**Hand-over after the visit to the airport police's bomb disposal unit**

They need a tracked bomb disposal robot with a gripper arm for aircraft cabins, buses and trains. Their present machines are too wide for the aisles. Several forces would buy together: 60 robots a year.

**Getting there**
- Aisles are 450 mm wide.
- It travels in a van locker 1,000 mm long and 950 mm high.
- Four officers carry it up when they must: 80 kg at most.
- It climbs stairs of 40 degrees with 280 mm treads, carrying 5 kg, and does 3.5 km/h on the flat.

**Working**
- Hold 5 kg at 1.5 m ahead of the arm's root, and at 1.9 m above the floor for lockers.
- Hold 3 kg at 1.3 m to either side of the robot's middle, over the seats.
- Draw a bag straight out from under a seat by 250 mm. There is no room there for the arm to buckle upward.
- Grip things up to 100 mm thick.
- Bring two spare tools along.
- No cables outside that catch on seats, apart from the operator's lead and antennas.
- The operator is out of sight, on radio or a lead.

**Safety and supply**
- On a stop or a lost link, tracks and arm must hold where they are.
- IP65: it works in rain and gets hosed down.
- Three hours on a charge. Their vans carry chargers for 26 V batteries.

**Money and maker**
- Build cost aim: EUR 70,000.
- The maker is a small precision machine shop. There is little money for dedicated tooling, and a few fitters assemble everything by hand in small batches.

The designer's answer:

**What the aisle, the stairs and the seats ask**

Three cases set the sizes: the loaded climb, the arm level at full stretch with 5 kg, and the arm out sideways on a narrow base. I plan for 92 kg, because my estimate of the parts comes out there and not at 80. The climb then takes (92 + 5) × 9.81 × sin 40° = 612 N.

**Short in the van, long on the stairs**

Two fixed tracks in a 1,000 mm locker, with wheels 280 mm over the cleats, leave 720 mm between wheel centres. Stair edges lie 280 / cos 40° = 366 mm apart, so such a robot would at times stand on one edge and rock. Four track units that swivel about their own sprockets solve this. Laid flat they give 435 + 2 × 528 = 1,491 mm between the end wheels. Upright, with the arm folded, the robot is about 830 mm long.

The hull is 230 mm wide and the whole robot 400 mm over the wheel hubs. The turret stands 44 mm left of the middle, so that the folded arm lies between the upright tracks. At the elbow that leaves just under 3 mm to the belt.

**An arm that draws straight back**

A plain two-link arm for 1.5 m would have links of about 619 and 648 mm. Drawing back 250 mm from straight lifts its elbow by some 380 mm, into the seat. I make the upper arm telescopic instead, with 290 mm of stroke. From shoulder to pad middle the arm measures 562 + 290 + 648 + 233 = 1,733 mm.

The tubes are octagonal 6063 extrusions, 104 × 86 and 82 × 64 mm. Even the shoulder's full 241 N m puts only about 15 MPa in the inner tube (section modulus about 16,000 mm³), so play matters more than strength. The tubes run on acetal pads with chosen shims, 200 mm apart when extended. The lower pad at the mouth bears an estimated 1,000 N, or 0.82 MPa on 51 × 24 mm.

**Two motors at each corner**

Drive and swivel share one axis: a hollow 7075 sleeve turns the track unit, and a steel shaft inside it turns the sprocket. All eight gear motors lie dry in the hull.

- Drive: 13 N m × 40/20, less losses, gives 25 N m. At the belt's cord radius of 0.122 m, four tracks pull 820 N against 612. At 520 degrees a second the robot does 4 km/h.
- Swivel: 40 N m × 45/15, less losses, gives 115 N m, with peaks of 170. Rising on its track tips with the arm out and 5 kg asks an estimated 165, too close to that peak to rely on: the arm has to be drawn in first, unless a measured lift shows more in hand.
- A fall onto a track tip must not break teeth. A greased double-cone clutch slips at 2 × 7,000 N × 0.09 × 35 mm / sin 12° = 212 N m. An encoder behind it still knows the track's angle.

The belt is rubber over aramid cords. A die spring compressed from 44 to 38 mm pushes the idlers out with 6 × 112 = 672 N, which puts about half of that into the belt.

**Torque along the arm**

Turret, shoulder, elbow and forearm roll use hollow strain wave reducers with frameless motors, brakes and multi-turn encoders. The harness passes through their bores. Gear motors with solid shafts on the joints' axes would cost less, but would leave no bore for the harness.

- Shoulder: 5 kg at 1.733 m is 85 N m, and the arm itself an estimated 156, together 241. The joint gives 2.7 × 160 × 0.65 = 281 N m; its brake holds 2.5 × 160 = 400.
- Turret: a slewing ring with a static rating of 1,000 N m takes the tilting. The drive's 90 N m swings the loaded, extended arm across slopes up to 22 degrees (90/241). On steeper ground the arm must be drawn in.
- Telescope: 1,100 N. Held upright, the whole moving arm with its load would weigh about 240 N; the rest is for pad friction.
- Elbow: the load takes 5 × 9.81 × 0.881 = 43 N m of 104, which leaves 61 for the forearm. That takes at most about 156 − 13 × 9.81 × 0.852 = 47.
- Forearm roll and wrist pitch: the load takes 11.4 N m of 24.
- Gripper roll: 8 N m, against 4.9 for 5 kg held 100 mm off its axis.
- Jaws: a screw pulls with 1,600 N. Near shut, each pad presses with 800 × 12.4/57 = 174 N, so 5 kg holds at a friction of 0.14. The pads are rubber.

**Made without castings**

At 60 robots a year, dies or patterns for half a dozen arm housings would not pay back. The housings are hollowed from 6061 blocks with walls of about 3 mm. Hull side plates are 12 mm plate milled down to a 2 mm skin between ribs; pan, battery case and hoods are bent 5052 sheet. Running gear is mostly anodised 7075 and 6061, and gears are hardened 42CrMo4. The arm's root cover, the wrist's cable duct and the turret camera's case and post are printed in PA12. The belt gets a steel mould of its own, in which lugs and cleats are pressed in one with the rubber over the cords.

The cost aim also decides the repetition. The four corners share their drive and track parts, turret and elbow share a size 25 joint, and roll and wrist share a size 17 reducer.

**Power, stopping and leads**

A bought 26 V, 40 Ah pack holds 1,040 Wh, which allows 347 W on average for three hours. It slides out aft after two thumb screws. A charge socket reaches the pack directly.

The stop button opens a line that cuts every drive's bridge and brake outputs, and spring brakes close. On a lost link the computer does the same over the bus. The jaws rely on their screw; the telescope has a brake besides. Braking energy that the pack can't take goes into a 3.3 ohm resistor: 32.5² / 3.3 = 320 W.

Inside the telescope the harness is a coiled cord of 14 turns round a guard tube. Four cameras serve the operator.

**Building and opening it**

1. Sleeves, clutches, bulkheads and motors go into each side plate, then wheels, track frames and belts.
2. Both sides join the belly pan and end rails. Electronics follow on two trays.
3. The turret's base and drive are built on the deck and lowered in with it; walls and hoods follow.
4. The arm goes on from shoulder to gripper, with the harness threaded before each cover closes.

A jack screw draws the tensioner back 7 mm for a belt change. The hull's six blade fuses sit behind a sealed hatch with four screws. The forearm comes off with four more, once its lead is unplugged behind the elbow link's cover.

**Check against the brief**

- Aisle 450 mm: met, 400.
- Locker: met, about 830 long and 830 high with the whip antenna.
- 80 kg: missed, about 92 estimated. The hollow joints and eight corner motors are the price of the other targets. For the carry, the 6.2 kg battery slides out and a quick coupling with a sealed plug must free the arm between telescope and elbow, where it doesn't widen the elbow toward the belt. With some 13 kg of arm that sheds about 19 kg, against 12 and whatever the coupling adds. How it clamps without play, and how the harness parts in it, has to be worked out.
- Stairs with 5 kg: pull not yet shown. 820 N against 612 leaves 208 for the belts' rubbing on their acetal rails, and on 97 × 9.81 × cos 40° = 729 N a friction of 0.29 uses that up. It has to be measured before release; if it is too high, the drive gears need a slower ratio, for which the speed has some room. Grip on the edges to be tested.
- 3.5 km/h: met, 4.0.
- 5 kg at 1.5 m ahead: met, 1.73 m, with the front tracks laid down; with all tracks upright the robot would tip forward, so the controller allows that reach only while the swivel encoders show the front tracks down, and keeps them down until the arm is back in. At 1.9 m height: met, about 2.19 m.
- 3 kg at 1.3 m sideways: with the telescope in, the arm reaches about 1.40 m to the right and 1.49 m to the left. To the left, the worse side, the mass centre then stays an estimated 9 mm inside the track edge, and a slight slope uses that up. At the 1.3 m asked, with the elbow raised and the forearm level, the load and some 13 kg of arm stand 0.19 m further in, which adds 16 × 0.19 / 95 = 0.032 m. The controller holds the arm to that, and draws it in further where the computer's tilt sensor shows more than 5 degrees (41 mm, with the mass centre about 0.4 m up); to be tested. With 5 kg at full reach sideways the robot would tip, so the controller limits reach by load.
- Straight draw of 250 mm: met, 290 along the upper arm, which is held level for it.
- Grip of 100 mm: met, 118.
- Two spare tools: met, one magazine a side.
- No loose cables: met; the gripper camera's lead shows for about 13 mm beneath the camera, and the radio's three leads for 17 mm beneath its box.
- Radio or lead: both fitted; range to be tested.
- Holding after a stop: to be tested. The telescope's 3 mm lead locks only above a friction of about 0.09. A greased screw can run below that, so its motor has a spring brake of 0.1 N m. Through screw and gears even the full 1,100 N asks only 1,100 × 0.003 / (2π × 10) = 0.053 N m of it. The brake makes the motor 14 mm longer, and a round cap on the root cover takes it in. As the arm swings over, the cap clears the deck's screw heads by 460 − 161 − 283 = 16 mm.
- IP65: seals, gaskets and vents are fitted; to be tested, the telescope's wiper first.
- 26 V: met. Three hours: to be tested.
- EUR 70,000: not costed; parts and fitters' hours have to be priced before release. Shared units, milled housings and few moulds serve it. Dedicated tooling comes to the belt's mould and extrusion dies for the three arm tubes, also still to be priced.
- 60 a year: suits the batch processes chosen; fitters' hours not costed.

Other soft spots: the shoulder plate yields an estimated 1 mm at the tool under full turret torque. The clutch's slip depends on its grease, so each must be measured and set at its nut, above the drive's peak of 170 N m and below the gear motor's shock limit of 80 × 3 = 240. The gear motors' ratings must be confirmed with their suppliers.

To the buyer: the model that follows still lacks the elbow coupling, and that holds up its release. The coupling also waits for your answer: may battery and arm go up as separate loads?

design.py (build123d, millimetres) builds the pieces and their assembly, and ends with product, the parts list, where each made piece names the folder of its shop programs. Its other words: bodies: what moves as one, the first standing still; joins: how the copies of a body hold; joints: a tree, each at 0 in the pose drawn; flexible: thin and springy; stops: copies that meet at the end of a range; loops: pins that close a linkage; couples: gears, screws, belts and cables; rolls: how it runs on the floor; cables: drawn only; order: each copy with the way it comes from, and how far; show: about six seconds of the product at work; along: threaded on before the wire is fixed; yearly: how many are made in a year; spec: the ratings, loads, sizes and flows of such a product; drives: what moves each axis; tools: tool points with their payload. Part 1 of 7:

FILE: design.py
"""Telemax bomb disposal robot: four swivelling track units and a seven-axis telescopic arm."""

import math
from collections import defaultdict, namedtuple
from contextlib import contextmanager

from build123d import *


# ---- Pose
FRONT_LIFT, REAR_LIFT = 25, 23  # track units above level
ARM_RISE, FOREARM_RISE, WRIST_DROP = 16, 3, 75

# ---- Stock and threads
SHEET, THIN, DECK_T, CHEEK_T = 2.28, 1.52, 3.42, 4.76
BEND_R = 4
LEAD_IN = 0.5
PITCH = {2.5: 0.45, 3: 0.5, 4: 0.7, 5: 0.8, 6: 1, 8: 1.25, 10: 1.5, 12: 1.75}
CORE = {2.5: 2.05, 3: 2.5, 4: 3.3, 5: 4.2, 6: 5, 8: 6.8, 10: 8.5, 12: 10.2}
CLEAR = {3: 3.4, 4: 4.5, 5: 5.5, 6: 6.6, 8: 9, 10: 11}
TAPPING_PILOT = 2.3
COUNTERBORE = {3: 6.5, 4: 8, 5: 9, 6: 11}
BEARINGS = {"3200": (10, 30, 14), "6804": (20, 32, 7), "6806": (30, 42, 7), "6808": (40, 52, 7), "6901": (12, 24, 6), "6909": (45, 68, 12)}
FIT = 0.01  # bearing journals are k5 to m5, their seats N7
CLINCH = {3: (4.2, 6.3, 1.5), 4: (5.4, 7.9, 2), 5: (6.4, 8.7, 2)}  # self-clinching nuts: hole, body, height
Key = namedtuple("Key", "width length seat way")  # DIN 6885 A, with its depths in shaft and hub
DRIVE_KEY, SWIVEL_KEY, ROLL_KEY = Key(4, 20, 2.5, 1.8), Key(4, 25, 2.5, 1.8), Key(3, 10, 1.8, 1.4)
DOWEL, SHORT_DOWEL = (6, 16), 10
ARM_WALL, BOSS_D = 3, 6.5  # the arm's milled housings, and their swellings round a cover screw

# ---- Hull. Side plates and corners: x along the hull, y up from the axles, z out from the hull's middle
HULL_L, HULL_W, HULL_BOTTOM, HULL_TOP, HULL_BEVEL = 688, 230, 88, 280, 48
AXLE_X, AXLE_Z = 217.5, 140
GASKET_T, GASKET_FREE, GASKET_W, LIMITER_D = 2, 3, 16, 7  # closed-cell foam, squeezed by a third
SIDE_T, SIDE_SKIN, SIDE_RIM, SIDE_RIB, TURRET_RIM = 12, 2, 8, 14, 19
SIDE_OUT = HULL_W / 2
SIDE_IN = SIDE_OUT - SIDE_T
SIDE_END, SIDE_LOW, SIDE_TOP = HULL_L / 2 - SHEET, HULL_BOTTOM + SHEET - AXLE_Z, HULL_TOP - DECK_T - GASKET_T - AXLE_Z
PAN_PATH = [(-SIDE_END, SIDE_TOP), (-SIDE_END, SIDE_LOW + HULL_BEVEL), (HULL_BEVEL - SIDE_END, SIDE_LOW), (SIDE_END - HULL_BEVEL, SIDE_LOW), (SIDE_END, SIDE_LOW + HULL_BEVEL), (SIDE_END, SIDE_TOP)]
SEAM_Y = SIDE_OUT - SIDE_T / 2  # line of the pan's and the deck's screws
PAN_SCREWS = [(0, 25), (0, 110), (2, 16), (2, 160), (2, SIDE_END - HULL_BEVEL), (2, 2 * (SIDE_END - HULL_BEVEL) - 160), (2, 2 * (SIDE_END - HULL_BEVEL) - 16), (4, SIDE_TOP - SIDE_LOW - HULL_BEVEL - 110), (4, SIDE_TOP - SIDE_LOW - HULL_BEVEL - 25)]  # face, and distance along it
DECK_SCREWS_X = (-325, -280, -185, -60, 60, 185, 280, 325)
VENT_Y, LEFT_VENT_Y, CAMERA_Y = 8, 60, 95
STOP_AT, SWITCH_AT, CHARGE_AT, PANEL_HOLE, SWITCH_HOLE = (62, 240), (-62, 240), (0, 163), 16.2, 22.3  # y and z on the rear wall
DECK_LEAD_AT = (47, 0)
END_RAIL, END_RAIL_SCREWS, END_DECK_SCREWS = 12, (-84, -28, 28, 84), (-56, 0, 56)  # a bar along each end wall seats the deck's gasket
HATCH_AT, HATCH, HATCH_WINDOW, HATCH_SCREWS = (0, -16), (96, 60), (64, 36), (41, 17)  # the fuses' hatch in the left side
FRAME_L, FRAME_H, FRAME_FLOOR, FRAME_RIB, FRAME_SCREWS, FRAME_SCREW_Y = 168, 30, 6, 6, (62, 76), SIDE_TOP - 10  # ties the turret to both side plates

# ---- Corner drives
SLEEVE_D, SLEEVE_END, SLEEVE_BORE, SLEEVE_HEX, HEX_R = 45, 53, 29, 41, 8.5
SLEEVE_PITCH, RELIEF_W, RELIEF_UNDER, BOOM_NUT = 1.5, 3, 2.4, (40, 56, 8)  # both threads on the sleeve; the nut's thread, diameter and height
SPIGOT, SHOULDER_BORE = 1.5, 63  # the side plate's shoulder for the main bearing
# The slip clutch is a double cone that runs in the gear's own grease: 2 x 7000 N x 0.09 x 35 / sin 12 = 210 N m. On its tips, with the arm out and 5 kg, the robot asks 165
CLUTCH_FACE, CLUTCH_D, CLUTCH_ANGLE, CLUTCH_CONE, SWIVEL_GEAR_W, SPRING_H, NUT_T = 100, 72, 12, 6, 14, 3.5, 10
GEAR_Z = CLUTCH_FACE - SWIVEL_GEAR_W
PRESSURE_T, CLUTCH_PIN, CLUTCH_PINS, SWIVEL_SCALE = 6, 4, 4, (78, 3.5)  # scale: the encoder ring's diameter and width
PRESSURE_Z = GEAR_Z - PRESSURE_T
BULKHEAD_IN, BULKHEAD_OUT = 51, 60
SWIVEL_AT, DRIVE_AT = -10, 42  # motors round the axle
POSTS, POST_D, POST_SPIGOT, POST_SEAT = [(88, 22), (10, 92), (-42, -40)], 14, 10, 2
READER_AT = (3, 50.5)
BRACKET_FACE, BRACKET_T, BRACKET_R, LEG_SPREAD, LEG_D, LEG_SPIGOT = 32, 6.8, 28, 106, 12, 9
IDLER_PIN, NEEDLE_D, THRUST_WASHER = (10, 26), 14, (10.1, 24, 1)  # the idler gear sets the drive motor out past the opposite corner's gear
DRIVE_GEAR_Z, DRIVE_GEAR_W, GEAR_HUB_D, DRIVE_HUB_L = 40, 10, 22, 12
SHAFT_D, SHAFT_WAIST_D, SHAFT_END_D, SHAFT_FLANGE, SHAFT_FACE, SHAFT_PCD = 20, 15, 12, 38, 188, 28
SPACER_TUBE, END_FLOAT = (20.5, 24.5), 0.2  # the end screw clamps both inner rings through the tube; the outer rings keep their float
SLEEVE_SEAL, SHAFT_SEAL, SEAL_RING_D, SEAL_RING_T, SEAL_RING_AF, SEAL_PCD = (50, 62, 7), (24, 32, 4), 92, 10, 71, 80
Gear = namedtuple("Gear", "module teeth shift backlash")
SWIVEL_GEAR, SWIVEL_PINION, DRIVE_GEAR = Gear(2, 45, -0.3, 0.12), Gear(2, 15, 0.3, 0.12), Gear(1.5, 40, 0, 0.1)
IDLER_GEAR, DRIVE_PINION = Gear(1.5, 26, 0, 0.1), Gear(1.5, 20, 0, 0.1)
ROLL_GEAR, ROLL_PINION = Gear(1, 44, 0, 0.08), Gear(1, 24, 0, 0.08)
Motor = namedtuple("Motor", "d gearbox length pilot pcd screw shaft reach key start back", defaults=[None])  # back: the motor's diameter, then that of brake and encoder, and their length
SWIVEL_MOTOR = Motor(52, 92, 134, 32, 40, 5, 12, 36, SWIVEL_KEY, 45, (45, 38, 14))  # four stages and a flat motor: 0.17 N m x 353 x 0.68 = 40 N m
DRIVE_MOTOR = Motor(52, 65, 136, 32, 40, 5, 12, 30, DRIVE_KEY, 45, (68, 48, 24))  # two stages and a flat motor: 0.61 N m x 26 x 0.83 = 13 N m
TELESCOPE_MOTOR, PITCH_MOTOR, ROLL_MOTOR = Motor(36, 33, 106, 22, 30, 3, 6, 16, None, 0, (33, 29, 30)), Motor(40, 12, 82, 20, 30, 3, 6, 26, None, 45), Motor(32, 40, 70, 18, 26, 3, 10, 18, ROLL_KEY, 45)
PILOT_H = 2

# ---- Track units: x from the pivot to the tip idler, z across the belt
TRACK_Y, FRAME_T = 160, 20
TIP, PIVOT = 528, 274
ROAD_R, ROAD_ANGLE = 195, -29.5
WHEEL_D, WHEEL_RIM_D, WHEEL_HUB_D, WHEEL_T, WHEEL_GAP, SPOKES, SPOKE_W, WHEEL_TEETH = 236, 188, 100, 20, 13, 14, 6, 25
TEETH_T, TEETH_RING_D, WHEEL_BORE, WHEEL_WEB, HUB_PCD, HUB_SCREWS, HUB_CAP_D = 9, 212, 63, 14, 88, 7, 76
CAP_FLANGE, CAP_WALL = 3, 2  # the cap over the inner wheel's bearing
IDLER_D, IDLER_HOLES, IDLER_HOLE, IDLER_PCD, IDLER_IN, IDLER_OUT, IDLER_WEB, AXLE_L = 140, 6, 28, 86, 23, 33, 3, 48
BELT_W, BELT_T, CLEATS = 66, 6, 55
CORD, CORD_D, CORD_W = 4.2, 1, 64  # the tension cords: height in the belt, thickness, width of their ply
CLEAT, LUG, LUG_W = (16, 7, 16), (13, 7, 9), 43  # foot, tip, height
BOOM_HUB, BOOM_H, BOOM_L, FORK_W, FORK_X, TAIL_X = 64, 54, 222, 28, 130, 168
CLAMP_X, CLAMP_Y, TAIL_PIN_X = (185, 208), 20.5, 240
SLACKEN, TAKE_UP = 7, 5.5  # the slots end the tensioner's travel, 1 before the road wheel would meet the sprocket
DIE_SPRING, SPRING_SEAT, JACK_SCREW, TAIL_WALL = (20, 10), 6, (8, 60), 20  # the jack screw draws the spring back for a belt change
BEAM_TOP, BEAM_LOW, RAIL_SPAN, RAIL_SCREWS, RAIL_W, RUN_GAP = -13, -42, (39, 329), (79, 294), 16, 0.2
SHOE_L, SHOE_T, SHOE_SCREWS, STRUT_W, STRUT_HOLE = 60, 14, 12, 24, (7, 37)  # hole: diameter, and height over the pivot

# ---- Electronics and battery, inside
TRAY, MOUNT_AT, MOUNT_H, SHELF_H = (232, 196), (106, 90), 15, 70
Module = namedtuple("Module", "length width height span sockets", defaults=[()])  # sockets: (x, y, size) on its top
PLUGS, SOCKET_DEPTH = {"Power plug": (11, 9), "Fused plug": (11, 16), "Signal plug": (6, 6)}, 5  # diameter, and height over the socket
POWER, FUSED, SIGNAL = PLUGS
DUAL_DRIVE = Module(70, 66, 26, 62, [(-17, 0, POWER), (17, -20, POWER), (17, 20, POWER), (0, -12, SIGNAL), (0, 12, SIGNAL), (-17, 20, SIGNAL)])
SMALL_DRIVE, LINK_DRIVE = (Module(54, 22, 14, 47, [(-12.5, 0, onward), (0, 0, POWER), (12.5, 0, POWER)]) for onward in (POWER, FUSED))
HAND_DRIVE = Module(48, 22, 18, 41, [(0, 0, POWER), (-11, 0, SIGNAL), (11, 0, SIGNAL)])
COMPUTER = Module(104, 84, 30, 96, [(x, y, SIGNAL) for x in (-30, 0, 30) for y in (-28, 0, 28)])
CONTACTOR = Module(62, 36, 48, 52)
FUSE_BLOCK = Module(70, 40, 22, 62, [(x, y, POWER) for x in (-19, -4, 11) for y in (-9, 9)])
FUSE, FUSE_SEAT, FUSE_PITCH, FUSE_AMPS = (11, 3.8, 12), 7, 8, (25, 25, 25, 25, 20, 15)  # mini blade fuses, on the face toward the hatch
RESISTOR = Module(38, 25, 12, 30)
JUNCTION = Module(72, 34, 20, 65, [(x, y, size) for x, size in ((-21, POWER), (-6, POWER), (8, SIGNAL)) for y in (-8, 8)] + [(20, 0, SIGNAL)])
DRIVES_AT, COMPUTER_AT, BOARD_AT, FUSES_AT, CONTACTOR_AT, RESISTOR_AT, JUNCTION_AT = (72, 44), (-56, 0), (56, 0), (0, 75), (0, -30), (20, 27), (-82.5, 0)
BOARD, BOARD_HOLES, BOARD_LIFT = (100, 120, 1.6), (90, 110), 10
BOX_X, BOX_L, BOX_W, BOX_H, BOX_R, BOX_GAP = -124, 372, 204, 75, 2.5, 0.5
PACK, PACK_PLATE, PACK_GAP = (320, 196, 62), 3, 0.5  # the pack slides out aft, on four guides
BOX_REAR = BOX_X - BOX_L / 2
GUIDE, GUIDE_SPAN, GUIDE_PITCH, TONGUE, CASE_SCREW_Z = (52, 12), 20, 250, (7, 12, 3), 8  # tongue: foot, top, reach
GUIDE_Y, PACK_X = BOX_W / 2 - SHEET - GUIDE[1] / 2, BOX_REAR + (GUIDE_PITCH + GUIDE[0]) / 2
DOCK, DOCK_SPAN, DOCK_WINDOW, DOCK_PLUG = (28, 54, 40), 68, (16, 42), (40, 20, 14)  # the pack's socket; its plug's width, height and reach
DOCK_AT = (BOX_REAR + PACK[0] + 0.5 + DOCK[0] / 2, -54)
RADIO, RADIO_X, RADIO_FOOT, RADIO_SCREWS, SOCKET_Z = (166, 104, 58), -68, 17, (120, 116), 35
RADIO_LEAD_AT, CASE_GROMMET, HOOD_GROMMET = (8, 0), 16, 12
WHIP_AT, WHIP_BASE, WHIP_L, WHIP_LEAN = (-294, 80), (17, 99), 382, 6
MAGAZINE_X, MAGAZINE_Y, MAGAZINE_T, MAGAZINE_SCREWS, TOOL_POSTS, TOOL_POST = -6, 180, 30, (56, (75, 87)), 60, (22, 126)
CAMERA_D, CAMERA_L, BEZEL_D, BEZEL_T, BEZEL_SPIGOT, BEZEL_PCD = 20, 36, 40, 5, 23.5, 33

# ---- Arm joints: hollow strain wave units with frameless motors. z = 0 is the unit's seat, its output looks up
Joint = namedtuple("Joint", "size ratio flange flange_t pcd screw body depth out length bore shaft out_d out_pcd out_screw in_d in_pcd in_screw stator stack winding gap_d rotor rim space tie liner seat")
J17 = Joint(17, 120, 84, 7, 74, 3, 64, 28.5, 20, 56.5, 19, 24, 54, 40, 3, 32, 25.5, 3, 60, 10, 4.5, 43, 33, 1.8, 14, 45, 15.875, 8)
J25 = Joint(25, 160, 115, 9, 102, 4, 90, 27.5, 21, 55.5, 29, 35, 76, 57, 4, 42, 35.5, 3, 70, 18, 5, 51, 40, 2, 12, 50, 25.4, 12)
J32 = Joint(32, 160, 147, 11, 132, 5, 115, 32.5, 25, 65.5, 36, 44, 97, 72, 5, 54, 45, 4, 100, 17, 5.5, 75, 62, 2.5, 12, 50, 31.75, 12)
CAN_FLANGE, CAN_WALL, BRAKE_T, READER_T, PILOT, LINER_WALL, INPUT_THREAD = 8, 7, 14, 1.6, 0.8, 0.9, 4.5
FLOOR = {17: 6, 25: 7, 32: 11}  # what the output is screwed to
LINER_HOLE = {17: 16, 25: 25.5, 32: 31.9}

# ---- Turret. Walls: x forward and y up from the shoulder axis, z toward the arm
TURRET_X, TURRET_SEAT, SHOULDER_Z = 236, 297, 460
TURRET_Y = 44  # to the left, so that the folded arm lies between the upright tracks
NECK_D, NECK_SPIGOT, NECK_PCD = 142, 104, 131
SLEW_RING, SLEW_SHOULDERS, CLAMP_T, CLAMP_PCD = (110, 126, 8), (115, 121), 5, 133.5  # crossed roller ring RA11008
SLEW_NIP = 0.2  # both seats are so much shorter than the ring, whose width is 0 to -0.12
OUTPUT_SHIM = 0.91  # chosen and lapped to the gap measured with the ring clamped, so that the reducer's own bearing isn't strained
TURRET_LOW, BASE_T, BASE_X, BASE_SCREWS_X, BASE_DOWELS_X = -149, 14, (-108, 81), (-96, -70, 69), (-83, 55)
HOOD_R, HOOD_RIDGE, HOOD_SLOPE, HOOD_BACK, HOOD_LAP = 16, (-47, 79.5), 46, -125, 12
HOOD_KNEE, HOOD_PEAK = ((x, HOOD_RIDGE[1] + (x - HOOD_RIDGE[0]) * math.tan(math.radians(HOOD_SLOPE))) for x in (HOOD_BACK, HOOD_RIDGE[0] + THIN / math.tan(math.radians(HOOD_SLOPE))))
HOOD_REAR = [(BASE_X[0] + HOOD_LAP, TURRET_LOW), (HOOD_BACK, TURRET_LOW), HOOD_KNEE, HOOD_PEAK, (HOOD_PEAK[0] + HOOD_LAP + 2, HOOD_PEAK[1])]  # it laps under the base, and over the front hood
HOOD_FRONT = [(73.5, TURRET_LOW), (85, TURRET_LOW), (104, -60), (75, HOOD_RIDGE[1]), (HOOD_RIDGE[0] + 3.5, HOOD_RIDGE[1])]  # it laps under the base
REAR_SCREWS, FRONT_SCREWS = [(1, 45), (1, 125), (2, 80)], [(1, 45), (2, 50), (3, 98)]  # face, and distance along it
NEAR_OUT, NEAR_IN, SHOULDER_SEAT, FAR_IN, FAR_OUT = 62, 56, 44, -56, -62
TURRET_DRIVE_AT, ROD_AT, ROD_Y, ROD = (-86, -82), (-105, -28), 71, (16, 312)
ROD_BUSH_L = 8
MAST_CAMERA, MAST_CAMERA_X, MAST_AXIS, MAST_SCREWS = (78, 48, 48), 35, (18, 31), 28
MAST_POST, MAST_HUB_T, TILT_SERVO, HORN, HORN_PCD = (40, 17), 4, (32, 30), (26, 6), 20  # the post's width and depth

# ---- Upper arm: z from the shoulder axis to the elbow, x up, y away from the viewer
ARM_OFFSET, ARM_Y, UPPER_ARM, STROKE = 11, 123, 562, 290
OUTER, INNER, OUTER_WALL, INNER_WALL = (104, 86, 22), (82, 64, 18), 3, 2.5  # depth, width, corner
OUTER_PORT, INNER_PORT, PORT_BOSS = (37, 28), (28, 19), 10
TUBE_START, TUBE_END, COLLAR_T, SLIDE_START, FOOT_RECESS = -114, 430, 5, -112, 1.5
SLIDE_END = TUBE_END + COLLAR_T
PAD, PAD_PEGS, PEG, SHIM_T = (51, 24, 7), 30, (8, 3.3), 0.91  # each guide pad's shim is chosen from 0.3 to 1.52, for 0.1 to 0.2 of play on the tubes at hand
GUIDE_BASE, MOUTH_PAD = 200, TUBE_END - PAD[0] / 2  # from pad to pad, with the telescope out
REAR_PAD, STOP_PAD = MOUTH_PAD - GUIDE_BASE - STROKE, MOUTH_PAD - PAD[0] - STROKE
RIB_X, RIB_H, TUBE_DOWELS = 20, 5, ((1, -42), (-1, 102))  # dowels: which rib, and how far along it
FORE_SCREWS, TAIL_SCREWS, TAIL_SINK = 118, -54, 3.5  # the tube is screwed down on both sides of the hub, at the tail from inside
RIB_PAD, RIB_PEG, RIB_PAD_X = (51, 8, 2), 4, 18.5  # on the slotted side the tail bears at both corners, on the ribs
STRIP, STRIP_END, STRIP_SCREWS, STRIP_PITCH = (324, 14), 405, 4, 100  # the cover strip along the tube's far upper corner
WIPER_T, WIPER_GRIP = 1.5, 0.3
ROOT_END, ROOT_MOUTH, ROOT_WALL, ROOT_PLAY, ROOT_TONGUE, MOTOR_PLATE_T = -146, -12, 2, 0.2, (-108, 45, 32, 3), 8  # tongue: from, to, width, height
ROOT_CAP = (36, 12)  # over the telescope motor's brake: diameter, and reach behind the root cover
MOTOR_FACE, CUP_D, CUP_PCD, CUP_PILOT, SCREW_BEARING_Z, HOUSING_END = -48, 48, 42.5, 2, -34, -17
LEAD_SCREW, LEAD, LEAD_END, LEAD_NUT, NUT_THREAD = 12, 3, 345, (29, 8, 30), (20, 1)  # nut: collar, its height, length
GUARD, GUARD_END, PUSH, PUSH_END, PLUG_SCREWS = (31.75, 0.9), 400, (22.225, 1.6), 425, 11  # tubes: diameter, wall
TUBE_BUSH, MOTOR_BUSH, ELBOW_BUSH = (16, 18, 2.5), (5.4, 9, MOTOR_PLATE_T), (16, 20)  # bore, hole, length
HARNESS_IN, HARNESS_OUT, HARNESS_SLOT, COIL_R, COIL_TURNS, COIL_END = -3, (-22, -6), (13, 4), 23.5, 14, 395  # slot: width, and the centre of its round end
HARNESS_PORT, PORT_LIP, PORT_RING = 15, 3, (22, 2)  # O-ring: bore and cord
RING_GROOVE = (1.35 * PORT_RING[1], 0.8 * PORT_RING[1])

# ---- Elbow and forearm: x along the link from its axis, z toward the viewer
ELBOW_R, ELBOW_SEAT, ELBOW_FACE, ELBOW_LID, ELBOW_H, FOOT_T, FOOT_SCREWS, FOOT_HEADS = 61, 70, 160.5, 6, 112, 10, (49.5, 32), 5.2
ELBOW_L = UPPER_ARM - SLIDE_END - FOOT_T
ELBOW_DRIVE_X, END_WALL, SCREW_INSET = 72, 4, 2.75
FOREARM_OFFSET, FOREARM_Y, FOREARM = 16, 24, 648
LINK_R, LINK_L, LINK_NEAR, LINK_FAR, LINK_RIB, LINK_DRIVE_AT, LINK_SOCKET_X = 60, 113, 59, -20, 10, (72, -14), 98
ROLL_SEAT, ROLL_BLOCK, ROLL_CORNER, ROLL_HEADS, ROLL_DOWELS = 195, (108, 88), (38.5, 23.5), -43, (44, 29)  # corner: where the solid behind each facet begins
FACET_SCREWS = [(49.5, 28), (49.5, 35.5), (43, 39.5)]
FACET_TILT, FACET_DEPTH, CAMERA_PAD = (33, 50), 14, (40, 52, 3)  # the four corners' facets; the pad for an elbow camera: width, length, height
CONE_D, CONE_FLUTES, CONE_END, TUBE_AF, TUBE_BORE, TUBE_SPIGOT, TUBE_SCREW = 88, 31, 50, 60, 54, 30, 15
CONE_PCD, CONE_PILOT, FLUTE_W = 75, (56, 2), 12  # the forearm comes off its flange by a screw in each flute

# ---- Wrist: x along the forearm from the pitch axis, z toward the viewer
PULLEYS, BELT_PITCH, PULLEY_W, BELT_Z, PITCH_MOTOR_X = (20, 48), 3, 12, -60, -128.3  # HTD 3M belt of 120 teeth
BELT_PLAY = 0.5  # the motor slides this far each way, to tension the belt
DRUM_R, DRUM_REAR, DRUM_NEAR, WRIST_SEAT = 31, -190, 52, -30
SIDE_ARM_R, SIDE_ARM_OUT, SIDE_ARM_SHELF, SIDE_ARM_FLOOR, SIDE_ARM_SCREWS, WRIST_LEAD_X = 44, -82, -50, -36, ((-178, -160), 18), -169
SIDE_ARM_DOWELS = [(-182, 0), (-102.3, 0)]
DUCT_X, DUCT_W, DUCT_FLOOR, DUCT_ROOF, DUCT_WALL, DUCT_POSTS, PULLEY_WEB = -150, 9, -75, 1.2, 5, (-108, 21.5), 4  # keeps the hand's lead off the pulleys
HAND = [(66, -46), (66, 72), (-26, 72, 12), (-62, 12, 36), (-52, -46, 28)]
HAND_FAR, HAND_SPLIT, HAND_NEAR, HAND_WALL, HAND_FACET, HAND_PANEL = -28, 36, 52, 6, 16, 1.5
HAND_SCREWS = [(55, -43), (26, -43), (0, -43), (-25, -43), (-56, -5), (-51, 24.5), (-40.5, 42)]
HAND_DRIVE_AT, SLIP_FOOT_AT = (-35, -8), (13, -31)

# ---- Gripper: z along the tool from the pitch axis, y the way the jaws open
TOOL_AT, FACE_Z, FACE_T, NOSE_D, NOSE_END = (-8, 17), 66, 8, 52, 88
FACE_SCREWS, FACE_DOWELS = ([(x, y) for x in (-35, 77) for y in ys] for ys in ((-32, 8), (-12,)))
ROLL_CENTRES, ROLL_GEAR_Z, ROLL_GEAR_W, ROLL_FACE, ROLL_BRACKET_SCREWS = 34, 52, 8, 47, (57, 7, 13)
SPINDLE_D, SPINDLE_REAR, JAW_MOTOR_D, PALM_Z = 30, 24, 22, 95
PALM_T, PALM_W, PALM_FLOOR, PALM_TOP, PALM_SCREWS, LINK_T, SLOT = 36, 88, 102, 144, (12, 11), 10, 10.2
CRANK_PIVOT, FOLLOWER_PIVOT, JAW_LINK, JAW_LEVER, LEVER_TIP, JAW_PIN = (25, 121), (38, 109), 58, 15, 8, 4
JAW_SHUT, JAW_OPEN = -10, 58  # the links' angles
JAW_MID = (JAW_SHUT + JAW_OPEN) / 2
JAW_NUT = (27, 16, 11)  # width, height, core
FINGER_W, FINGER_L, GRIP_PAD = 20, 84, (60, 3)
HAND_CAMERA_X, HAND_CAMERA_Z, HAND_CAMERA_SCREWS = 32, (96, 126), (20, 103)


# ---------------------------------------------------------------- Sketches and features

ADD, CUT = Mode.ADD, Mode.SUBTRACT


def sin(degrees):
    return math.sin(math.radians(degrees))


def cos(degrees):
    return math.cos(math.radians(degrees))


def polar(radius, angle, centre=(0, 0)):
    return centre[0] + radius * cos(angle), centre[1] + radius * sin(angle)


def ring(pcd, count, start=0, centre=(0, 0)):
    return [polar(pcd / 2, start + k * 360 / count, centre) for k in range(count)]


def corners(x, y, centre=(0, 0)):
    return [(centre[0] + a * x, centre[1] + b * y) for a, b in ((1, 1), (-1, 1), (-1, -1), (1, -1))]


def top(points, z):
    """Places on a face that looks up."""
    return [Location((x, y, z)) for x, y in points]


def under(points, z):
    """Places on a face that looks down."""
    return [Location((x, y, z), (180, 0, 0)) for x, y in points]


def facing(point, way):
    """A place on a face that looks along way."""
    return Plane(point, z_dir=way).location


def along(path, spots, z, lift=0):
    """Places on the right-hand side of a path: (face, distance along it), lift above it."""
    places = []
    for k, distance in spots:
        way = (Vector(path[k + 1]) - Vector(path[k])).normalized()
        out = Vector(way.Y, -way.X, 0)
        places.append(facing(Vector(*path[k], z) + way * distance + out * lift, out))
    return places


def outline(*points, r=0):
    """A polygon with rounded corners: (x, y), or (x, y, radius)."""
    ends = []
    for k, point in enumerate(points):
        here, radius = Vector(point[:2]), point[2] if len(point) > 2 else r
        back, on = [(Vector(points[i % len(points)][:2]) - here).normalized() for i in (k - 1, k + 1)]
        half = back.get_angle(on) / 2
        cut = radius * cos(half) / sin(half)
        ends.append((here + back * cut, here + (back + on).normalized() * (radius / sin(half) - radius), here + on * cut))
    edges = []
    for (start, middle, end), following in zip(ends, ends[1:] + ends[:1]):
        if (start - end).length > 1e-6:
            edges.append(Edge.make_three_point_arc(start, middle, end))
        if (end - following[0]).length > 1e-6:
            edges.append(Edge.make_line(end, following[0]))
    face = Face(Wire(edges))
    return face if face.normal_at().Z > 0 else -face


def rect(x0, x1, y0, y1, r=0):
    return outline((x0, y0), (x1, y0), (x1, y1), (x0, y1), r=r)


def plate(length, width, r=0, centre=(0, 0)):
    return outline(*corners(length / 2, width / 2, centre), r=r)


def disc(d, centre=(0, 0)):
    return Face(Wire.make_circle(d / 2)).moved(Location(centre))


def slot(start, end, width):
    way = math.degrees(math.atan2(end[1] - start[1], end[0] - start[0]))
    arcs = [[polar(width / 2, way + a + turn, centre) for a in (-90, 0, 90)] for centre, turn in ((end, 0), (start, 180))]
    return Face(Wire([e for arc, other in (arcs, arcs[::-1]) for e in (Edge.make_three_point_arc(*arc), Edge.make_line(arc[2], other[0]))]))


def octagon(depth, width, corner, inset=0, r=0):
    x, y, c = depth / 2 - inset, width / 2 - inset, corner - inset * (2 - math.sqrt(2))
    return outline((x, c - y), (x, y - c), (x - c, y), (c - x, y), (-x, y - c), (-x, c - y), (c - x, -y), (x - c, -y), r=r)


def hexagon(across_flats, r=0):
    return outline(*ring(across_flats / cos(30), 6), r=r)


def nosed(radius, *points):
    """A round end about the origin, with tangents to the first and the last of the points."""
    first, last = [polar(radius, math.degrees(math.atan2(p[1], p[0]) + side * math.acos(radius / math.hypot(*p[:2])))) for p, side in ((points[0], -1), (points[-1], 1))]
    return (outline(first, *points, last) + disc(2 * radius)).face()


def blended(face, r):
    """The face with all of its sharp corners rounded."""
    face = face.face()
    sharp = []
    for vertex in face.vertices():
        a, b = [e.tangent_at(0 if (e.position_at(0) - Vector(vertex)).length < 1e-4 else 1) for e in face.edges() if vertex in e.vertices()]
        if a.cross(b).length > 0.02:
            sharp.append(vertex)
    return face.fillet_2d(r, sharp)


def hollow(inside, screws, r, boss=BOSS_D):
    """A pocket whose wall swells round each screw; r suits the mill."""
    return Face((inside - [disc(boss, p) for p in screws]).face().outer_wire().offset_2d(-r).offset_2d(r))


def strip(path, r, t):
    """Section of a bent sheet whose inside follows the path; the metal lies on its right. r: inside radius, or one for each bend."""
    radii = [0, *(r if isinstance(r, list) else [r] * (len(path) - 2)), 0]
    ways = [(Vector(b) - Vector(a)).normalized() for a, b in zip(path, path[1:])]
    outs = [Vector(w.Y, -w.X, 0) for w in (ways[0], *ways, ways[-1])]
    outside = [Vector(p) + (a + b) * (t / (1 + a.dot(b))) for p, a, b in zip(path, outs, outs[1:])]
    return outline(*[(*p, q) for p, q in zip(path, radii)], *[(p.X, p.Y, q and q + t) for p, q in zip(outside, radii)][::-1])


def layer(face, z0, z1, mode=ADD, plane=Plane.XY):
    """Extrudes a sketch from one height to another."""
    extrude(face.moved(plane.location * Location((0, 0, z0))), amount=z1 - z0, dir=plane.z_dir, mode=mode)


def contour(profile):
    """Points (diameter, z) of a turned profile; a third number chamfers that corner."""
    points = []
    for k, (d, z, *bevel) in enumerate(profile):
        for other in (profile[k - 1], profile[(k + 1) % len(profile)]) if bevel else ():
            length = math.hypot((other[0] - d) / 2, other[1] - z)
            points.append((d + (other[0] - d) * bevel[0] / length, z + (other[1] - z) * bevel[0] / length))
        points += [] if bevel else [(d, z)]
    return points


def half_section(profile):
    return Face(Wire.make_polygon([(d / 2, 0, z) for d, z in contour(profile)]))


def spin(profile, mode=ADD):
    """Revolves a profile about z."""
    revolve(half_section(profile), Axis.Z, mode=mode)


def tube(bore, d, z0, z1, c=0):
    """Profile of a plain ring or rod, its edges chamfered by c."""
    edge = (c,) if c else ()
    return [(bore, z0, *(edge if bore else ())), (d, z0, *edge), (d, z1, *edge), (bore, z1, *(edge if bore else ()))]


def holes(places, *steps, lead=0):
    """Stepped holes (diameter, depth) at the places, with a chamfer at the mouth."""
    profile, z = [(0, 0), (steps[0][0] + 2 * lead, 0)], lead
    for d, depth in steps:
        profile += [(d, -z), (d, -depth)] if z else [(d, -depth)]
        z = depth
    with Locations(*places):
        add(Solid.revolve(half_section(profile + [(0, -z)]), 360, Axis.Z), mode=CUT)


def tapped(places, m, depth):
    """Blind threads, drilled two and a half pitches deeper."""
    holes(places, (m, depth), (CORE[m], depth + 2.5 * PITCH[m]))


def sunk(places, m, depth):
    """Holes for ISO 10642 heads."""
    holes(places, (CLEAR[m], depth), lead=(2.24 * m - CLEAR[m]) / 2)


def counterbored(places, m, head, depth):
    holes(places, (COUNTERBORE[m], head), (CLEAR[m], depth))


def dowelled(places, d, tight, depth=SHORT_DOWEL / 2 + 1):
    """Reamed holes: a dowel is tight in one piece, and slips into the other."""
    holes(places, (d + (-0.02 if tight else 0.02), depth))


def seat(size):
    """Diameter and depth of a bearing's seat."""
    return BEARINGS[size][1] - FIT, BEARINGS[size][2]


def tip_d(gear):
    return gear.module * (gear.teeth + 2 + 2 * gear.shift)


def centres(gear, mate):
    return gear.module * (gear.teeth + mate.teeth) / 2


def toothed(gear):
    """Involute teeth at 20 degrees, the first on +x."""
    pitch, tip = gear.module * gear.teeth / 2, tip_d(gear) / 2
    base, root = pitch * cos(20), tip - 2.25 * gear.module
    involute = lambda radius: math.degrees(math.tan(a := math.acos(min(base / radius, 1))) - a)
    thick = gear.module * (math.pi / 2 + 2 * gear.shift * sin(20) / cos(20)) - gear.backlash
    half = lambda radius: math.degrees(thick / 2 / pitch) + involute(pitch) - involute(radius)
    foot, step, edges = max(base, root + 0.4 * gear.module), 360 / gear.teeth, []
    heel = half(foot) + math.degrees(0.14 * gear.module / root)
    for k in range(gear.teeth):
        for side in (-1, 1):
            edges.append(Edge.make_three_point_arc(*[polar(r, k * step + side * half(r)) for r in (foot, (foot + tip) / 2, tip)]))
            edges.append(Edge.make_line(polar(foot, k * step + side * half(foot)), polar(root, k * step + side * heel)))
        edges.append(Edge.make_three_point_arc(*[polar(tip, k * step + side * half(tip)) for side in (-1, 0, 1)]))
        edges.append(Edge.make_line(polar(root, k * step + heel), polar(root, (k + 1) * step - heel)))
    return Face(Wire(edges))


def cut_teeth(gear, z0, z1):
    layer(disc(tip_d(gear) + 2) - toothed(gear), z0, z1, CUT)


def keyway(key, bore, z0, z1):
    """In a hub, on +x."""
    layer(rect(0, bore / 2 + key.way, -key.width / 2, key.width / 2), z0, z1, CUT)


def key_seat(key, shaft, z):
    """The floor of a keyseat on +x, its middle at z."""
    return Plane((shaft / 2 - key.seat, 0, z), x_dir=(0, 0, 1), z_dir=(1, 0, 0))


# ---------------------------------------------------------------- Hull

SWIVEL_XY, IDLER_XY = polar(centres(SWIVEL_GEAR, SWIVEL_PINION), SWIVEL_AT), polar(centres(DRIVE_GEAR, IDLER_GEAR), DRIVE_AT)
DRIVE_XY = polar(centres(IDLER_GEAR, DRIVE_PINION), DRIVE_AT, IDLER_XY)
LEGS_XY = [polar(BRACKET_R, DRIVE_AT + s * LEG_SPREAD, DRIVE_XY) for s in (-1, 1)]
HATCH_HOLES = corners(*HATCH_SCREWS, HATCH_AT)
MOUNTS = corners(*MOUNT_AT)
REAR_STOP, REAR_SWITCH, REAR_CHARGE = (Plane((-HULL_L / 2, z - AXLE_Z, -y), x_dir=(0, 1, 0), z_dir=(-1, 0, 0)).location for y, z in (STOP_AT, SWITCH_AT, CHARGE_AT))
FRAME_SCREWS_X = [TURRET_X + s * x for s in (-1, 1) for x in FRAME_SCREWS]
HULL_EYES = [Plane((s * HULL_L / 2, CAMERA_Y, 0), x_dir=(0, 1, 0), z_dir=(s, 0, 0)).location for s in (1, -1)]
END_RAILS = [Rot(0, turn, 0) * Pos(SIDE_END, SIDE_TOP, 0) * Rot(-90, 0, 0) for turn in (0, 180)]  # x out through the wall, z up from the gasket's seat
END_RAIL_HOLES = [facing((SHEET, y, -END_RAIL / 2), (1, 0, 0)) for y in END_RAIL_SCREWS]


def side_plate(front, vent_y, hatch=False):
    """front: 1 if the turret stands toward the plate's +x."""
    lands = [disc(24, (0, vent_y))] + ([plate(HATCH[0] + 2, HATCH[1] + 2, 7, HATCH_AT)] if hatch else [])
    left, right, low = SIDE_RIM - SIDE_END, SIDE_END - SIDE_RIM, SIDE_LOW + SIDE_RIM
    high_left, high_right = (SIDE_TOP - (TURRET_RIM if end == front else SIDE_RIM) for end in (-1, 1))
    rib, (rear_post, front_post) = SIDE_RIB / 2, (x + POSTS[1][0] for x in (-AXLE_X, AXLE_X))
    bosses = [tuple(p.position)[:2] for p in along(PAN_PATH, PAN_SCREWS, 0, -SIDE_RIM)] + [(x, SIDE_TOP - SIDE_RIM) for x in DECK_SCREWS_X]
    with BuildPart() as side:
        layer(outline(PAN_PATH[0], *[(*p, BEND_R + 0.5) for p in PAN_PATH[1:-1]], PAN_PATH[-1]), SIDE_IN, SIDE_OUT)
        for bay in (  # lightening
            [(left, high_left), (left, 2), (-AXLE_X - 76, -37), (-AXLE_X - 50, -22), (-AXLE_X - 50, 24), (-AXLE_X - 24, 50), (rear_post - 9, 50), (rear_post - 9, high_left)],
            [(rear_post + 9, high_left), (rear_post + 9, 48), (-AXLE_X + 56, 13), (-AXLE_X + 78, 13), (-AXLE_X + 78, 32), (-AXLE_X + 98, 32), (-AXLE_X + 98, 16), (-AXLE_X + 84, 0), (-AXLE_X + 84, low), (-rib, low), (-rib, high_left)],
            [(rib, high_right), (rib, low), (AXLE_X - 54, low), (AXLE_X - 54, 20), (AXLE_X - 24, 50), (front_post - 9, 50), (front_post - 9, high_right)],
            [(front_post + 9, high_right), (front_post + 9, 48), (AXLE_X + 56, 13), (AXLE_X + 78, 13), (AXLE_X + 78, 34), (right, 34), (right, high_right)],
        ):
            layer(hollow(outline(*bay, r=9) - lands, bosses, 8.2, 11), SIDE_IN, SIDE_OUT - SIDE_SKIN, CUT)
        for x in (-AXLE_X, AXLE_X):
            holes(under([(x, 0)], SIDE_IN), (seat("6909")[0], SIDE_T - SPIGOT), (SHOULDER_BORE, SIDE_T), lead=LEAD_IN)
            holes(under([(x + SWIVEL_XY[0], SWIVEL_XY[1])], SIDE_IN), seat("6804"), (27, 9), lead=LEAD_IN)
            holes(under([(x + u, v) for u, v in POSTS], SIDE_IN), (POST_SPIGOT, POST_SEAT), (CLEAR[6], SIDE_T))
            tapped(top(ring(SEAL_PCD, 4, 30, (x, 0)), SIDE_OUT), 4, 7.5)
        holes(top([(0, vent_y)], SIDE_OUT), (12, SIDE_T))
        if hatch:
            layer(plate(*HATCH_WINDOW, 9, HATCH_AT), SIDE_IN, SIDE_OUT, CUT)
            tapped(top(HATCH_HOLES, SIDE_OUT), 5, 8)
        holes(top([(front * x, FRAME_SCREW_Y) for x in FRAME_SCREWS_X], SIDE_OUT), (CLEAR[6], SIDE_T))
        tapped(along(PAN_PATH, PAN_SCREWS, SEAM_Y), 4, 9)
        tapped([facing((x, SIDE_TOP, SEAM_Y), (0, 1, 0)) for x in DECK_SCREWS_X], 5, 8)
    return side.part


def make_side_plate():
    return side_plate(1, VENT_Y)


def make_left_side_plate():
    return side_plate(-1, LEFT_VENT_Y, hatch=True)


def make_fuse_hatch():
    with BuildPart() as hatch:
        layer(plate(*HATCH, 7, HATCH_AT), 0, DECK_T)
        holes(top(HATCH_HOLES, DECK_T), (CLEAR[5], DECK_T))
    return hatch.part


def make_hatch_gasket():
    with BuildPart() as gasket:
        layer(plate(*HATCH, 7, HATCH_AT) - plate(*HATCH_WINDOW, 9, HATCH_AT), 0, GASKET_FREE)
        holes(top(HATCH_HOLES, GASKET_FREE), (LIMITER_D + 0.2, GASKET_FREE))
    return gasket.part


def make_end_rail():
    with BuildPart() as rail:
        layer(rect(-END_RAIL, 0, 0.1 - SIDE_IN, SIDE_IN - 0.1), -END_RAIL, 0)
        tapped(top([(-END_RAIL / 2, y) for y in END_DECK_SCREWS], 0), 4, 7.5)
        tapped([p * Pos(0, 0, -SHEET) for p in END_RAIL_HOLES], 4, 7.5)
    return rail.part


def make_belly_pan():
    with BuildPart() as pan:
        layer(strip(PAN_PATH, BEND_R, SHEET), -SIDE_OUT, SIDE_OUT)
        holes([p for z in (-SEAM_Y, SEAM_Y) for p in along(PAN_PATH, PAN_SCREWS, z, SHEET)], (CLEAR[4], SHEET))
        holes([facing((x, SIDE_LOW, z), (0, 1, 0)) for x, z in MOUNTS], (CLEAR[4], SHEET))
        holes(HULL_EYES, (BEZEL_SPIGOT + 0.5, SHEET))
        holes([rail * p for rail in END_RAILS for p in END_RAIL_HOLES], (CLEAR[4], SHEET))
        holes([REAR_STOP, REAR_CHARGE], (PANEL_HOLE, SHEET))
        holes([REAR_SWITCH], (SWITCH_HOLE, SHEET))
        holes([eye * p for eye in HULL_EYES for p in top(ring(BEZEL_PCD, 3), 0)], (CLINCH[3][0], SHEET))
    return pan.part


DECK_SCREWS = [(x, y) for x in DECK_SCREWS_X for y in (-SEAM_Y, SEAM_Y)]
DECK_END_SCREWS = [(s * (SIDE_END - END_RAIL / 2), y) for s in (-1, 1) for y in END_DECK_SCREWS]  # sunk, so that the pack slides out over them
NECK_SCREWS = [(x, y) for x, y in ring(NECK_PCD, 12, 15, (TURRET_X, TURRET_Y)) if y < SIDE_IN - 10]  # two more would meet the side plate
GUIDES_AT = corners(GUIDE_PITCH / 2, GUIDE_Y, (PACK_X, 0))
GUIDE_SCREWS = [p for guide in GUIDES_AT for p in ring(GUIDE_SPAN, 2, 0, guide)]
DOCK_SCREWS = ring(DOCK_SPAN, 2, 90, DOCK_AT)


def make_deck():
    with BuildPart() as deck:
        layer(plate(HULL_L, HULL_W, 3) - plate(*DOCK_WINDOW, 5, DOCK_AT), 0, DECK_T)
        holes(top(DECK_SCREWS + NECK_SCREWS, DECK_T), (CLEAR[5], DECK_T))
        sunk(top(DECK_END_SCREWS, DECK_T), 4, DECK_T)
        holes(top([(TURRET_X, TURRET_Y)], DECK_T), (NECK_SPIGOT + 0.4, DECK_T))
        holes(top([DECK_LEAD_AT], DECK_T), (PANEL_HOLE, DECK_T))
        holes(top(GUIDE_SCREWS + DOCK_SCREWS, DECK_T), (CLINCH[5][0], DECK_T))
    return deck.part


def make_turret_frame():
    """Two cross ribs and a floor under the neck; z = 0 is the deck's underside."""
    x, y, block = FRAME_L / 2, SIDE_IN - 0.1, FRAME_SCREWS[0] - 7
    half = [(-block, y - 3), (-block, y - 14, 3), (FRAME_RIB - x, y - 14), (FRAME_RIB - x, 14 - y), (-block, 14 - y, 3), (-block, 3 - y)]
    with BuildPart() as frame:
        layer(plate(FRAME_L, 2 * y, 2, (TURRET_X, 0)), -FRAME_H, -GASKET_FREE)
        layer(plate(FRAME_L, HULL_W - 2 * GASKET_W - 1, 2, (TURRET_X, 0)), -GASKET_FREE, 0)
        layer(outline(*[(TURRET_X + s * u, s * v, *r) for s in (1, -1) for u, v, *r in half], r=6.5), -FRAME_H, -FRAME_FLOOR, CUT)
        layer(plate(2 * block + 6, 54, 15, (TURRET_X, -58)), -FRAME_FLOOR, 0, CUT)
        holes(top([(TURRET_X, TURRET_Y)], 0), (NECK_SPIGOT + 0.1, FRAME_FLOOR), lead=LEAD_IN)
        holes(top(NECK_SCREWS, 0), (CLEAR[5], FRAME_FLOOR))
        tapped([facing((u, s * y, FRAME_SCREW_Y - SIDE_TOP - GASKET_T), (0, s, 0)) for u in FRAME_SCREWS_X for s in (-1, 1)], 6, 9)
    return frame.part


def make_deck_gasket():
    with BuildPart() as gasket:
        layer(plate(HULL_L, HULL_W, 3) - plate(2 * (SIDE_END - END_RAIL), HULL_W - 2 * GASKET_W, 3), 0, GASKET_FREE)
        holes(top(DECK_SCREWS + DECK_END_SCREWS, GASKET_FREE), (LIMITER_D + 0.2, GASKET_FREE))
    return gasket.part


def make_battery_gasket():
    with BuildPart() as gasket:
        layer(plate(*DOCK[:2], 3) - plate(*DOCK_WINDOW, 5), 0, GASKET_FREE)
    return gasket.part


GUIDE_TOP = TONGUE[1] + 4
GUIDE_HOLES = [facing((s * GUIDE[0] / 2, 0, GUIDE_TOP / 2), (s, 0, 0)) for s in (-1, 1)]


def make_battery_guide():
    """Its tongue runs in the pack's groove; the case is screwed to its back, and the pack to the end of the rear pair."""
    x, y = GUIDE[0] / 2, GUIDE[1] / 2
    with BuildPart() as guide:
        layer(plate(*GUIDE, 1), 0, GUIDE_TOP)
        layer(outline((-x + 1, -y), (-x + 7, -y - TONGUE[2]), (x - 7, -y - TONGUE[2]), (x - 1, -y)), *TONGUE[:2])
        holes(top(ring(GUIDE_SPAN, 2), GUIDE_TOP), (CLEAR[5], GUIDE_TOP))
        tapped([facing((0, y, CASE_SCREW_Z), (0, 1, 0))], 4, 9)
        tapped(GUIDE_HOLES, 5, 9)
    return guide.part


def ears(module, centre, turn=0):
    """The two screws of an electronics module."""
    return ring(module.span, 2, turn, centre)


TRAY_SCREWS = [p for c in corners(*DRIVES_AT) for p in ears(DUAL_DRIVE, c)] + ears(CONTACTOR, CONTACTOR_AT, 90) + ears(RESISTOR, RESISTOR_AT, 90) + ears(FUSE_BLOCK, FUSES_AT)
BOARD_POSTS = corners(BOARD_HOLES[0] / 2, BOARD_HOLES[1] / 2, BOARD_AT)


def make_drive_tray():
    with BuildPart() as tray:
        layer(plate(*TRAY, 6), 0, SHEET)
        holes(top(MOUNTS, SHEET), (CLEAR[4], SHEET))
        holes(top(TRAY_SCREWS, SHEET), (CLINCH[3][0], SHEET))
        layer(plate(60, 24, 10, (0, -78)), 0, SHEET, CUT)
    return tray.part


def make_computer_shelf():
    with BuildPart() as shelf:
        layer(plate(*TRAY, 6), 0, SHEET)
        holes(top(MOUNTS, SHEET), (CLEAR[4], SHEET))
        holes(top(ears(COMPUTER, COMPUTER_AT) + BOARD_POSTS, SHEET), (CLINCH[3][0], SHEET))
        for y in (-78, 78):
            layer(plate(180, 24, 10, (0, y)), 0, SHEET, CUT)  # cable ways
        layer(plate(66, 90, 10, BOARD_AT), 0, SHEET, CUT)
        layer(plate(70, 56, 10, COMPUTER_AT), 0, SHEET, CUT)
    return shelf.part


def make_power_board():
    with BuildPart() as board:
        layer(plate(*BOARD[:2]), 0, BOARD[2])
        holes(top(corners(BOARD_HOLES[0] / 2, BOARD_HOLES[1] / 2), BOARD[2]), (3.2, BOARD[2]))
    return board.part


MAGAZINE_HOLES = [(x * MAGAZINE_SCREWS[0] / 2, y) for x in (-1, 1) for y in MAGAZINE_SCREWS[1]]
RADIO_HOLES = corners(RADIO_SCREWS[0] / 2, RADIO_SCREWS[1] / 2, (RADIO_X, 0))
LID_NUTS = RADIO_HOLES + [(MAGAZINE_X + u, s * v) for u, v in MAGAZINE_HOLES for s in (-1, 1)]
BOX_SCREWS = [facing((x, math.copysign(BOX_W / 2, y), CASE_SCREW_Z), (0, y, 0)) for x, y in GUIDES_AT]
BOX_RELIEF = BOX_R + SHEET + 1


def make_battery_case():
    x1, y, z = BOX_X + BOX_L / 2, BOX_W / 2, BOX_H - SHEET
    with BuildPart() as case:
        layer(strip([(y - SHEET, BOX_GAP), (y - SHEET, z), (SHEET - y, z), (SHEET - y, BOX_GAP)], BOX_R, SHEET), BOX_REAR, x1 - BOX_RELIEF, plane=Plane.YZ)
        layer(strip([(x1 - SHEET, BOX_GAP), (x1 - SHEET, z), (BOX_REAR, z)], BOX_R, SHEET), BOX_RELIEF - y, y - BOX_RELIEF, plane=Plane.XZ)
        holes(BOX_SCREWS, (CLEAR[4], SHEET))
        holes(top(LID_NUTS, BOX_H), (CLINCH[4][0], SHEET))
        holes(top([WHIP_AT], BOX_H), (CLEAR[6], SHEET))
        holes(top([RADIO_LEAD_AT], BOX_H), (CASE_GROMMET, SHEET))
    return case.part


TOOL_POSTS_XY = [(x * TOOL_POSTS / 2, MAGAZINE_Y) for x in (-1, 1)]
PRONG_W = 26
PLUNGER_AT = facing((-42, MAGAZINE_Y - 16, MAGAZINE_T - 9), (-1, 0, 0))  # 8 nearer the mouth than the middle of a seated tool's neck

def make_magazine_base():
    with BuildPart() as base:
        layer(outline((-42, 68), (42, 68), (42, MAGAZINE_Y + 13), (16, MAGAZINE_Y + 13, 2), (16, 140, 12), (-16, 140, 12), (-16, MAGAZINE_Y + 13, 2), (-42, MAGAZINE_Y + 13), r=5), 0, MAGAZINE_T)
        layer(rect(-37, 37, 60, 134, 7), 5, MAGAZINE_T, CUT)
        for x in (-29, 29):
            layer(plate(PRONG_W - 7, 33, 7, (x, 154.5)), 0, 14, CUT)  # lightening
        holes(top(MAGAZINE_HOLES, 5), (CLEAR[4], 5))
        counterbored(under(TOOL_POSTS_XY, 0), 6, 20, MAGAZINE_T)
        holes([PLUNGER_AT], (8, PRONG_W))
    return base.part


TOOL_POST_PROFILE = [(6, 0), (TOOL_POST[0], 0, LEAD_IN), (TOOL_POST[0], TOOL_POST[1], 2), (0, TOOL_POST[1]), (0, 20), (CORE[6], 20), (CORE[6], 17), (6, 17)]


def make_magazine_post():
    with BuildPart() as post:
        spin(TOOL_POST_PROFILE)
    return post.part


BEZEL_PROFILE = [(CAMERA_D + 0.1, -6), (BEZEL_SPIGOT, -6, LEAD_IN), (BEZEL_SPIGOT, 0), (BEZEL_D, 0), (BEZEL_D, BEZEL_T, 1), (CAMERA_D + 0.1, BEZEL_T, LEAD_IN)]


def make_camera_bezel():
    with BuildPart() as bezel:
        spin(BEZEL_PROFILE)
        holes(top(ring(BEZEL_PCD, 3), BEZEL_T), (CLEAR[3], BEZEL_T))
    return bezel.part


# ---------------------------------------------------------------- Corner drives

BOOM_FACE = TRACK_Y + FRAME_T / 2
HEX_START, SLEEVE_TOP = BOOM_FACE - FRAME_T - 0.5, BOOM_FACE + BOOM_NUT[2] + 1
MAIN_BEARING_Z, WHEEL_BEARING_Z = SIDE_OUT - SPIGOT - BEARINGS["6909"][2], TRACK_Y - WHEEL_GAP - BEARINGS["6909"][2]
RACE_SPAN = (SIDE_OUT - SPIGOT, WHEEL_BEARING_Z)  # between the main bearing and the inner wheel's
OUTER_BEARING_Z = BOOM_FACE - RELIEF_W - 1.5 - BEARINGS["6804"][2]
NUT_Z = PRESSURE_Z - SPRING_H - NUT_T


def cone_d(depth):
    """The clutch's diameter, so far in from a face of the gear."""
    return CLUTCH_D - 2 * depth * sin(CLUTCH_ANGLE) / cos(CLUTCH_ANGLE)


SLEEVE_THREAD, BOOM_THREAD = (BULKHEAD_OUT, PRESSURE_Z - SPRING_H, SLEEVE_PITCH), (BOOM_FACE, SLEEVE_TOP, SLEEVE_PITCH)  # M45 x 1.5 for a KM9 nut, M40 x 1.5 for one to DIN 70852
SLEEVE_PROFILE = [
    (32 - FIT, SLEEVE_END, LEAD_IN), (40 + FIT, SLEEVE_END, LEAD_IN), (40 + FIT, BULKHEAD_OUT), (SLEEVE_D, BULKHEAD_OUT, 1), (SLEEVE_D, CLUTCH_FACE - CLUTCH_CONE),
    (cone_d(CLUTCH_CONE), CLUTCH_FACE - CLUTCH_CONE), (CLUTCH_D, CLUTCH_FACE), (CLUTCH_D, MAIN_BEARING_Z - 1), (51, MAIN_BEARING_Z - 1), (51, MAIN_BEARING_Z), (SLEEVE_D + FIT, MAIN_BEARING_Z), (SLEEVE_D + FIT, RACE_SPAN[0]),
    (SLEEVE_D - 0.04, RACE_SPAN[0] + 1), (SLEEVE_D - 0.04, BOOM_FACE - RELIEF_W, LEAD_IN), (BOOM_NUT[0], BOOM_FACE - RELIEF_W), (BOOM_NUT[0], SLEEVE_TOP, 1),
    (32 - FIT, SLEEVE_TOP, LEAD_IN), (32 - FIT, OUTER_BEARING_Z), (SLEEVE_BORE, OUTER_BEARING_Z), (SLEEVE_BORE, BULKHEAD_OUT + END_FLOAT), (32 - FIT, BULKHEAD_OUT + END_FLOAT)]
SLEEVE_RELIEF, BOOM_RELIEF = (SLEEVE_D - RELIEF_UNDER, SLEEVE_THREAD[1], SLEEVE_THREAD[1] + RELIEF_W), (BOOM_NUT[0] - RELIEF_UNDER, BOOM_FACE - RELIEF_W, BOOM_FACE)
CLUTCH_PINS_AT = [facing((x * SLEEVE_D / 2, y * SLEEVE_D / 2, PRESSURE_Z + PRESSURE_T / 2), (x, y, 0)) for x, y in ring(2, CLUTCH_PINS)]


def make_swivel_sleeve():
    """Its hexagon runs on under the spacer, so that the nut clamps boom, spacer, race and both inner rings against the cone's shoulder."""
    with BuildPart() as sleeve:
        spin(SLEEVE_PROFILE)
        for d, start, end in (SLEEVE_RELIEF, BOOM_RELIEF):
            spin(tube(d, SLEEVE_D + 1, start, end), CUT)
        layer(disc(SLEEVE_D + 2) - hexagon(SLEEVE_HEX - 0.04, HEX_R), HEX_START, BOOM_FACE, CUT)
        holes(CLUTCH_PINS_AT, (CLUTCH_PIN - 0.02, (SLEEVE_D - SLEEVE_BORE) / 2 + 1))
    return sleeve.part


SPACER_PROFILE = tube(*SPACER_TUBE, BULKHEAD_OUT, OUTER_BEARING_Z)


def make_spacer_tube():
    with BuildPart() as spacer:
        spin(SPACER_PROFILE)
    return spacer.part


WHEEL_FACE = TRACK_Y + WHEEL_GAP + WHEEL_T
SHAFT_SHOULDER, DRIVE_HUB_Z, SHAFT_COLLAR = DRIVE_GEAR_Z + DRIVE_GEAR_W, DRIVE_GEAR_Z - DRIVE_HUB_L, OUTER_BEARING_Z + BEARINGS["6804"][2]
SHAFT_PROFILE = [
    (5, DRIVE_HUB_Z + 0.5), (SHAFT_END_D - 0.02, DRIVE_HUB_Z + 0.5, LEAD_IN), (SHAFT_END_D - 0.02, SHAFT_SHOULDER + 0.5), (SHAFT_D + FIT, SHAFT_SHOULDER + 0.5, LEAD_IN), (SHAFT_D + FIT, SHAFT_COLLAR),
    (SHAFT_SEAL[0], SHAFT_COLLAR, LEAD_IN), (SHAFT_SEAL[0], SLEEVE_TOP + 2), (SHAFT_FLANGE, SLEEVE_TOP + 2, LEAD_IN), (SHAFT_FLANGE, SHAFT_FACE, LEAD_IN), (11.98, SHAFT_FACE), (11.98, WHEEL_FACE + 3, 1), (0, WHEEL_FACE + 3),
    (0, DRIVE_HUB_Z + 15), (CORE[5], DRIVE_HUB_Z + 15), (CORE[5], DRIVE_HUB_Z + 12.5), (5, DRIVE_HUB_Z + 12.5)]
WAIST_SPAN, WAIST_RAMP = (BULKHEAD_OUT + 2, OUTER_BEARING_Z - 3), 7  # only the bearing seats are a press fit
SHAFT_WAIST = [(SHAFT_D + FIT, WAIST_SPAN[0]), (SHAFT_WAIST_D, WAIST_SPAN[0] + WAIST_RAMP), (SHAFT_WAIST_D, WAIST_SPAN[1] - WAIST_RAMP), (SHAFT_D + FIT, WAIST_SPAN[1])]
SHAFT_KEY_SEAT = key_seat(DRIVE_KEY, SHAFT_END_D, (DRIVE_HUB_Z + SHAFT_SHOULDER) / 2)


def make_drive_shaft():
    with BuildPart() as shaft:
        spin(SHAFT_PROFILE)
        holes(top(ring(SHAFT_PCD, 6), SHAFT_FACE), (4, SHAFT_FACE - SLEEVE_TOP - 2))
        spin(SHAFT_WAIST + [(SHAFT_D + 2, z) for z in WAIST_SPAN[::-1]], CUT)
        layer(slot((-DRIVE_KEY.length, 0), ((DRIVE_KEY.length - DRIVE_KEY.width) / 2, 0), DRIVE_KEY.width), 0, DRIVE_KEY.seat, CUT, SHAFT_KEY_SEAT)
    return shaft.part


GEAR_SEATS = [(CLUTCH_D, CLUTCH_FACE), (cone_d(CLUTCH_CONE + 0.5), CLUTCH_FACE - CLUTCH_CONE - 0.5), (cone_d(CLUTCH_CONE + 0.5), GEAR_Z + CLUTCH_CONE + 0.5), (CLUTCH_D, GEAR_Z)]
GEAR_RIM = [(tip_d(SWIVEL_GEAR), GEAR_Z), (tip_d(SWIVEL_GEAR), CLUTCH_FACE)]


def make_swivel_gear():
    with BuildPart() as gear:
        spin(GEAR_RIM + GEAR_SEATS)
        cut_teeth(SWIVEL_GEAR, GEAR_Z, GEAR_Z + SWIVEL_GEAR_W)
    return gear.part
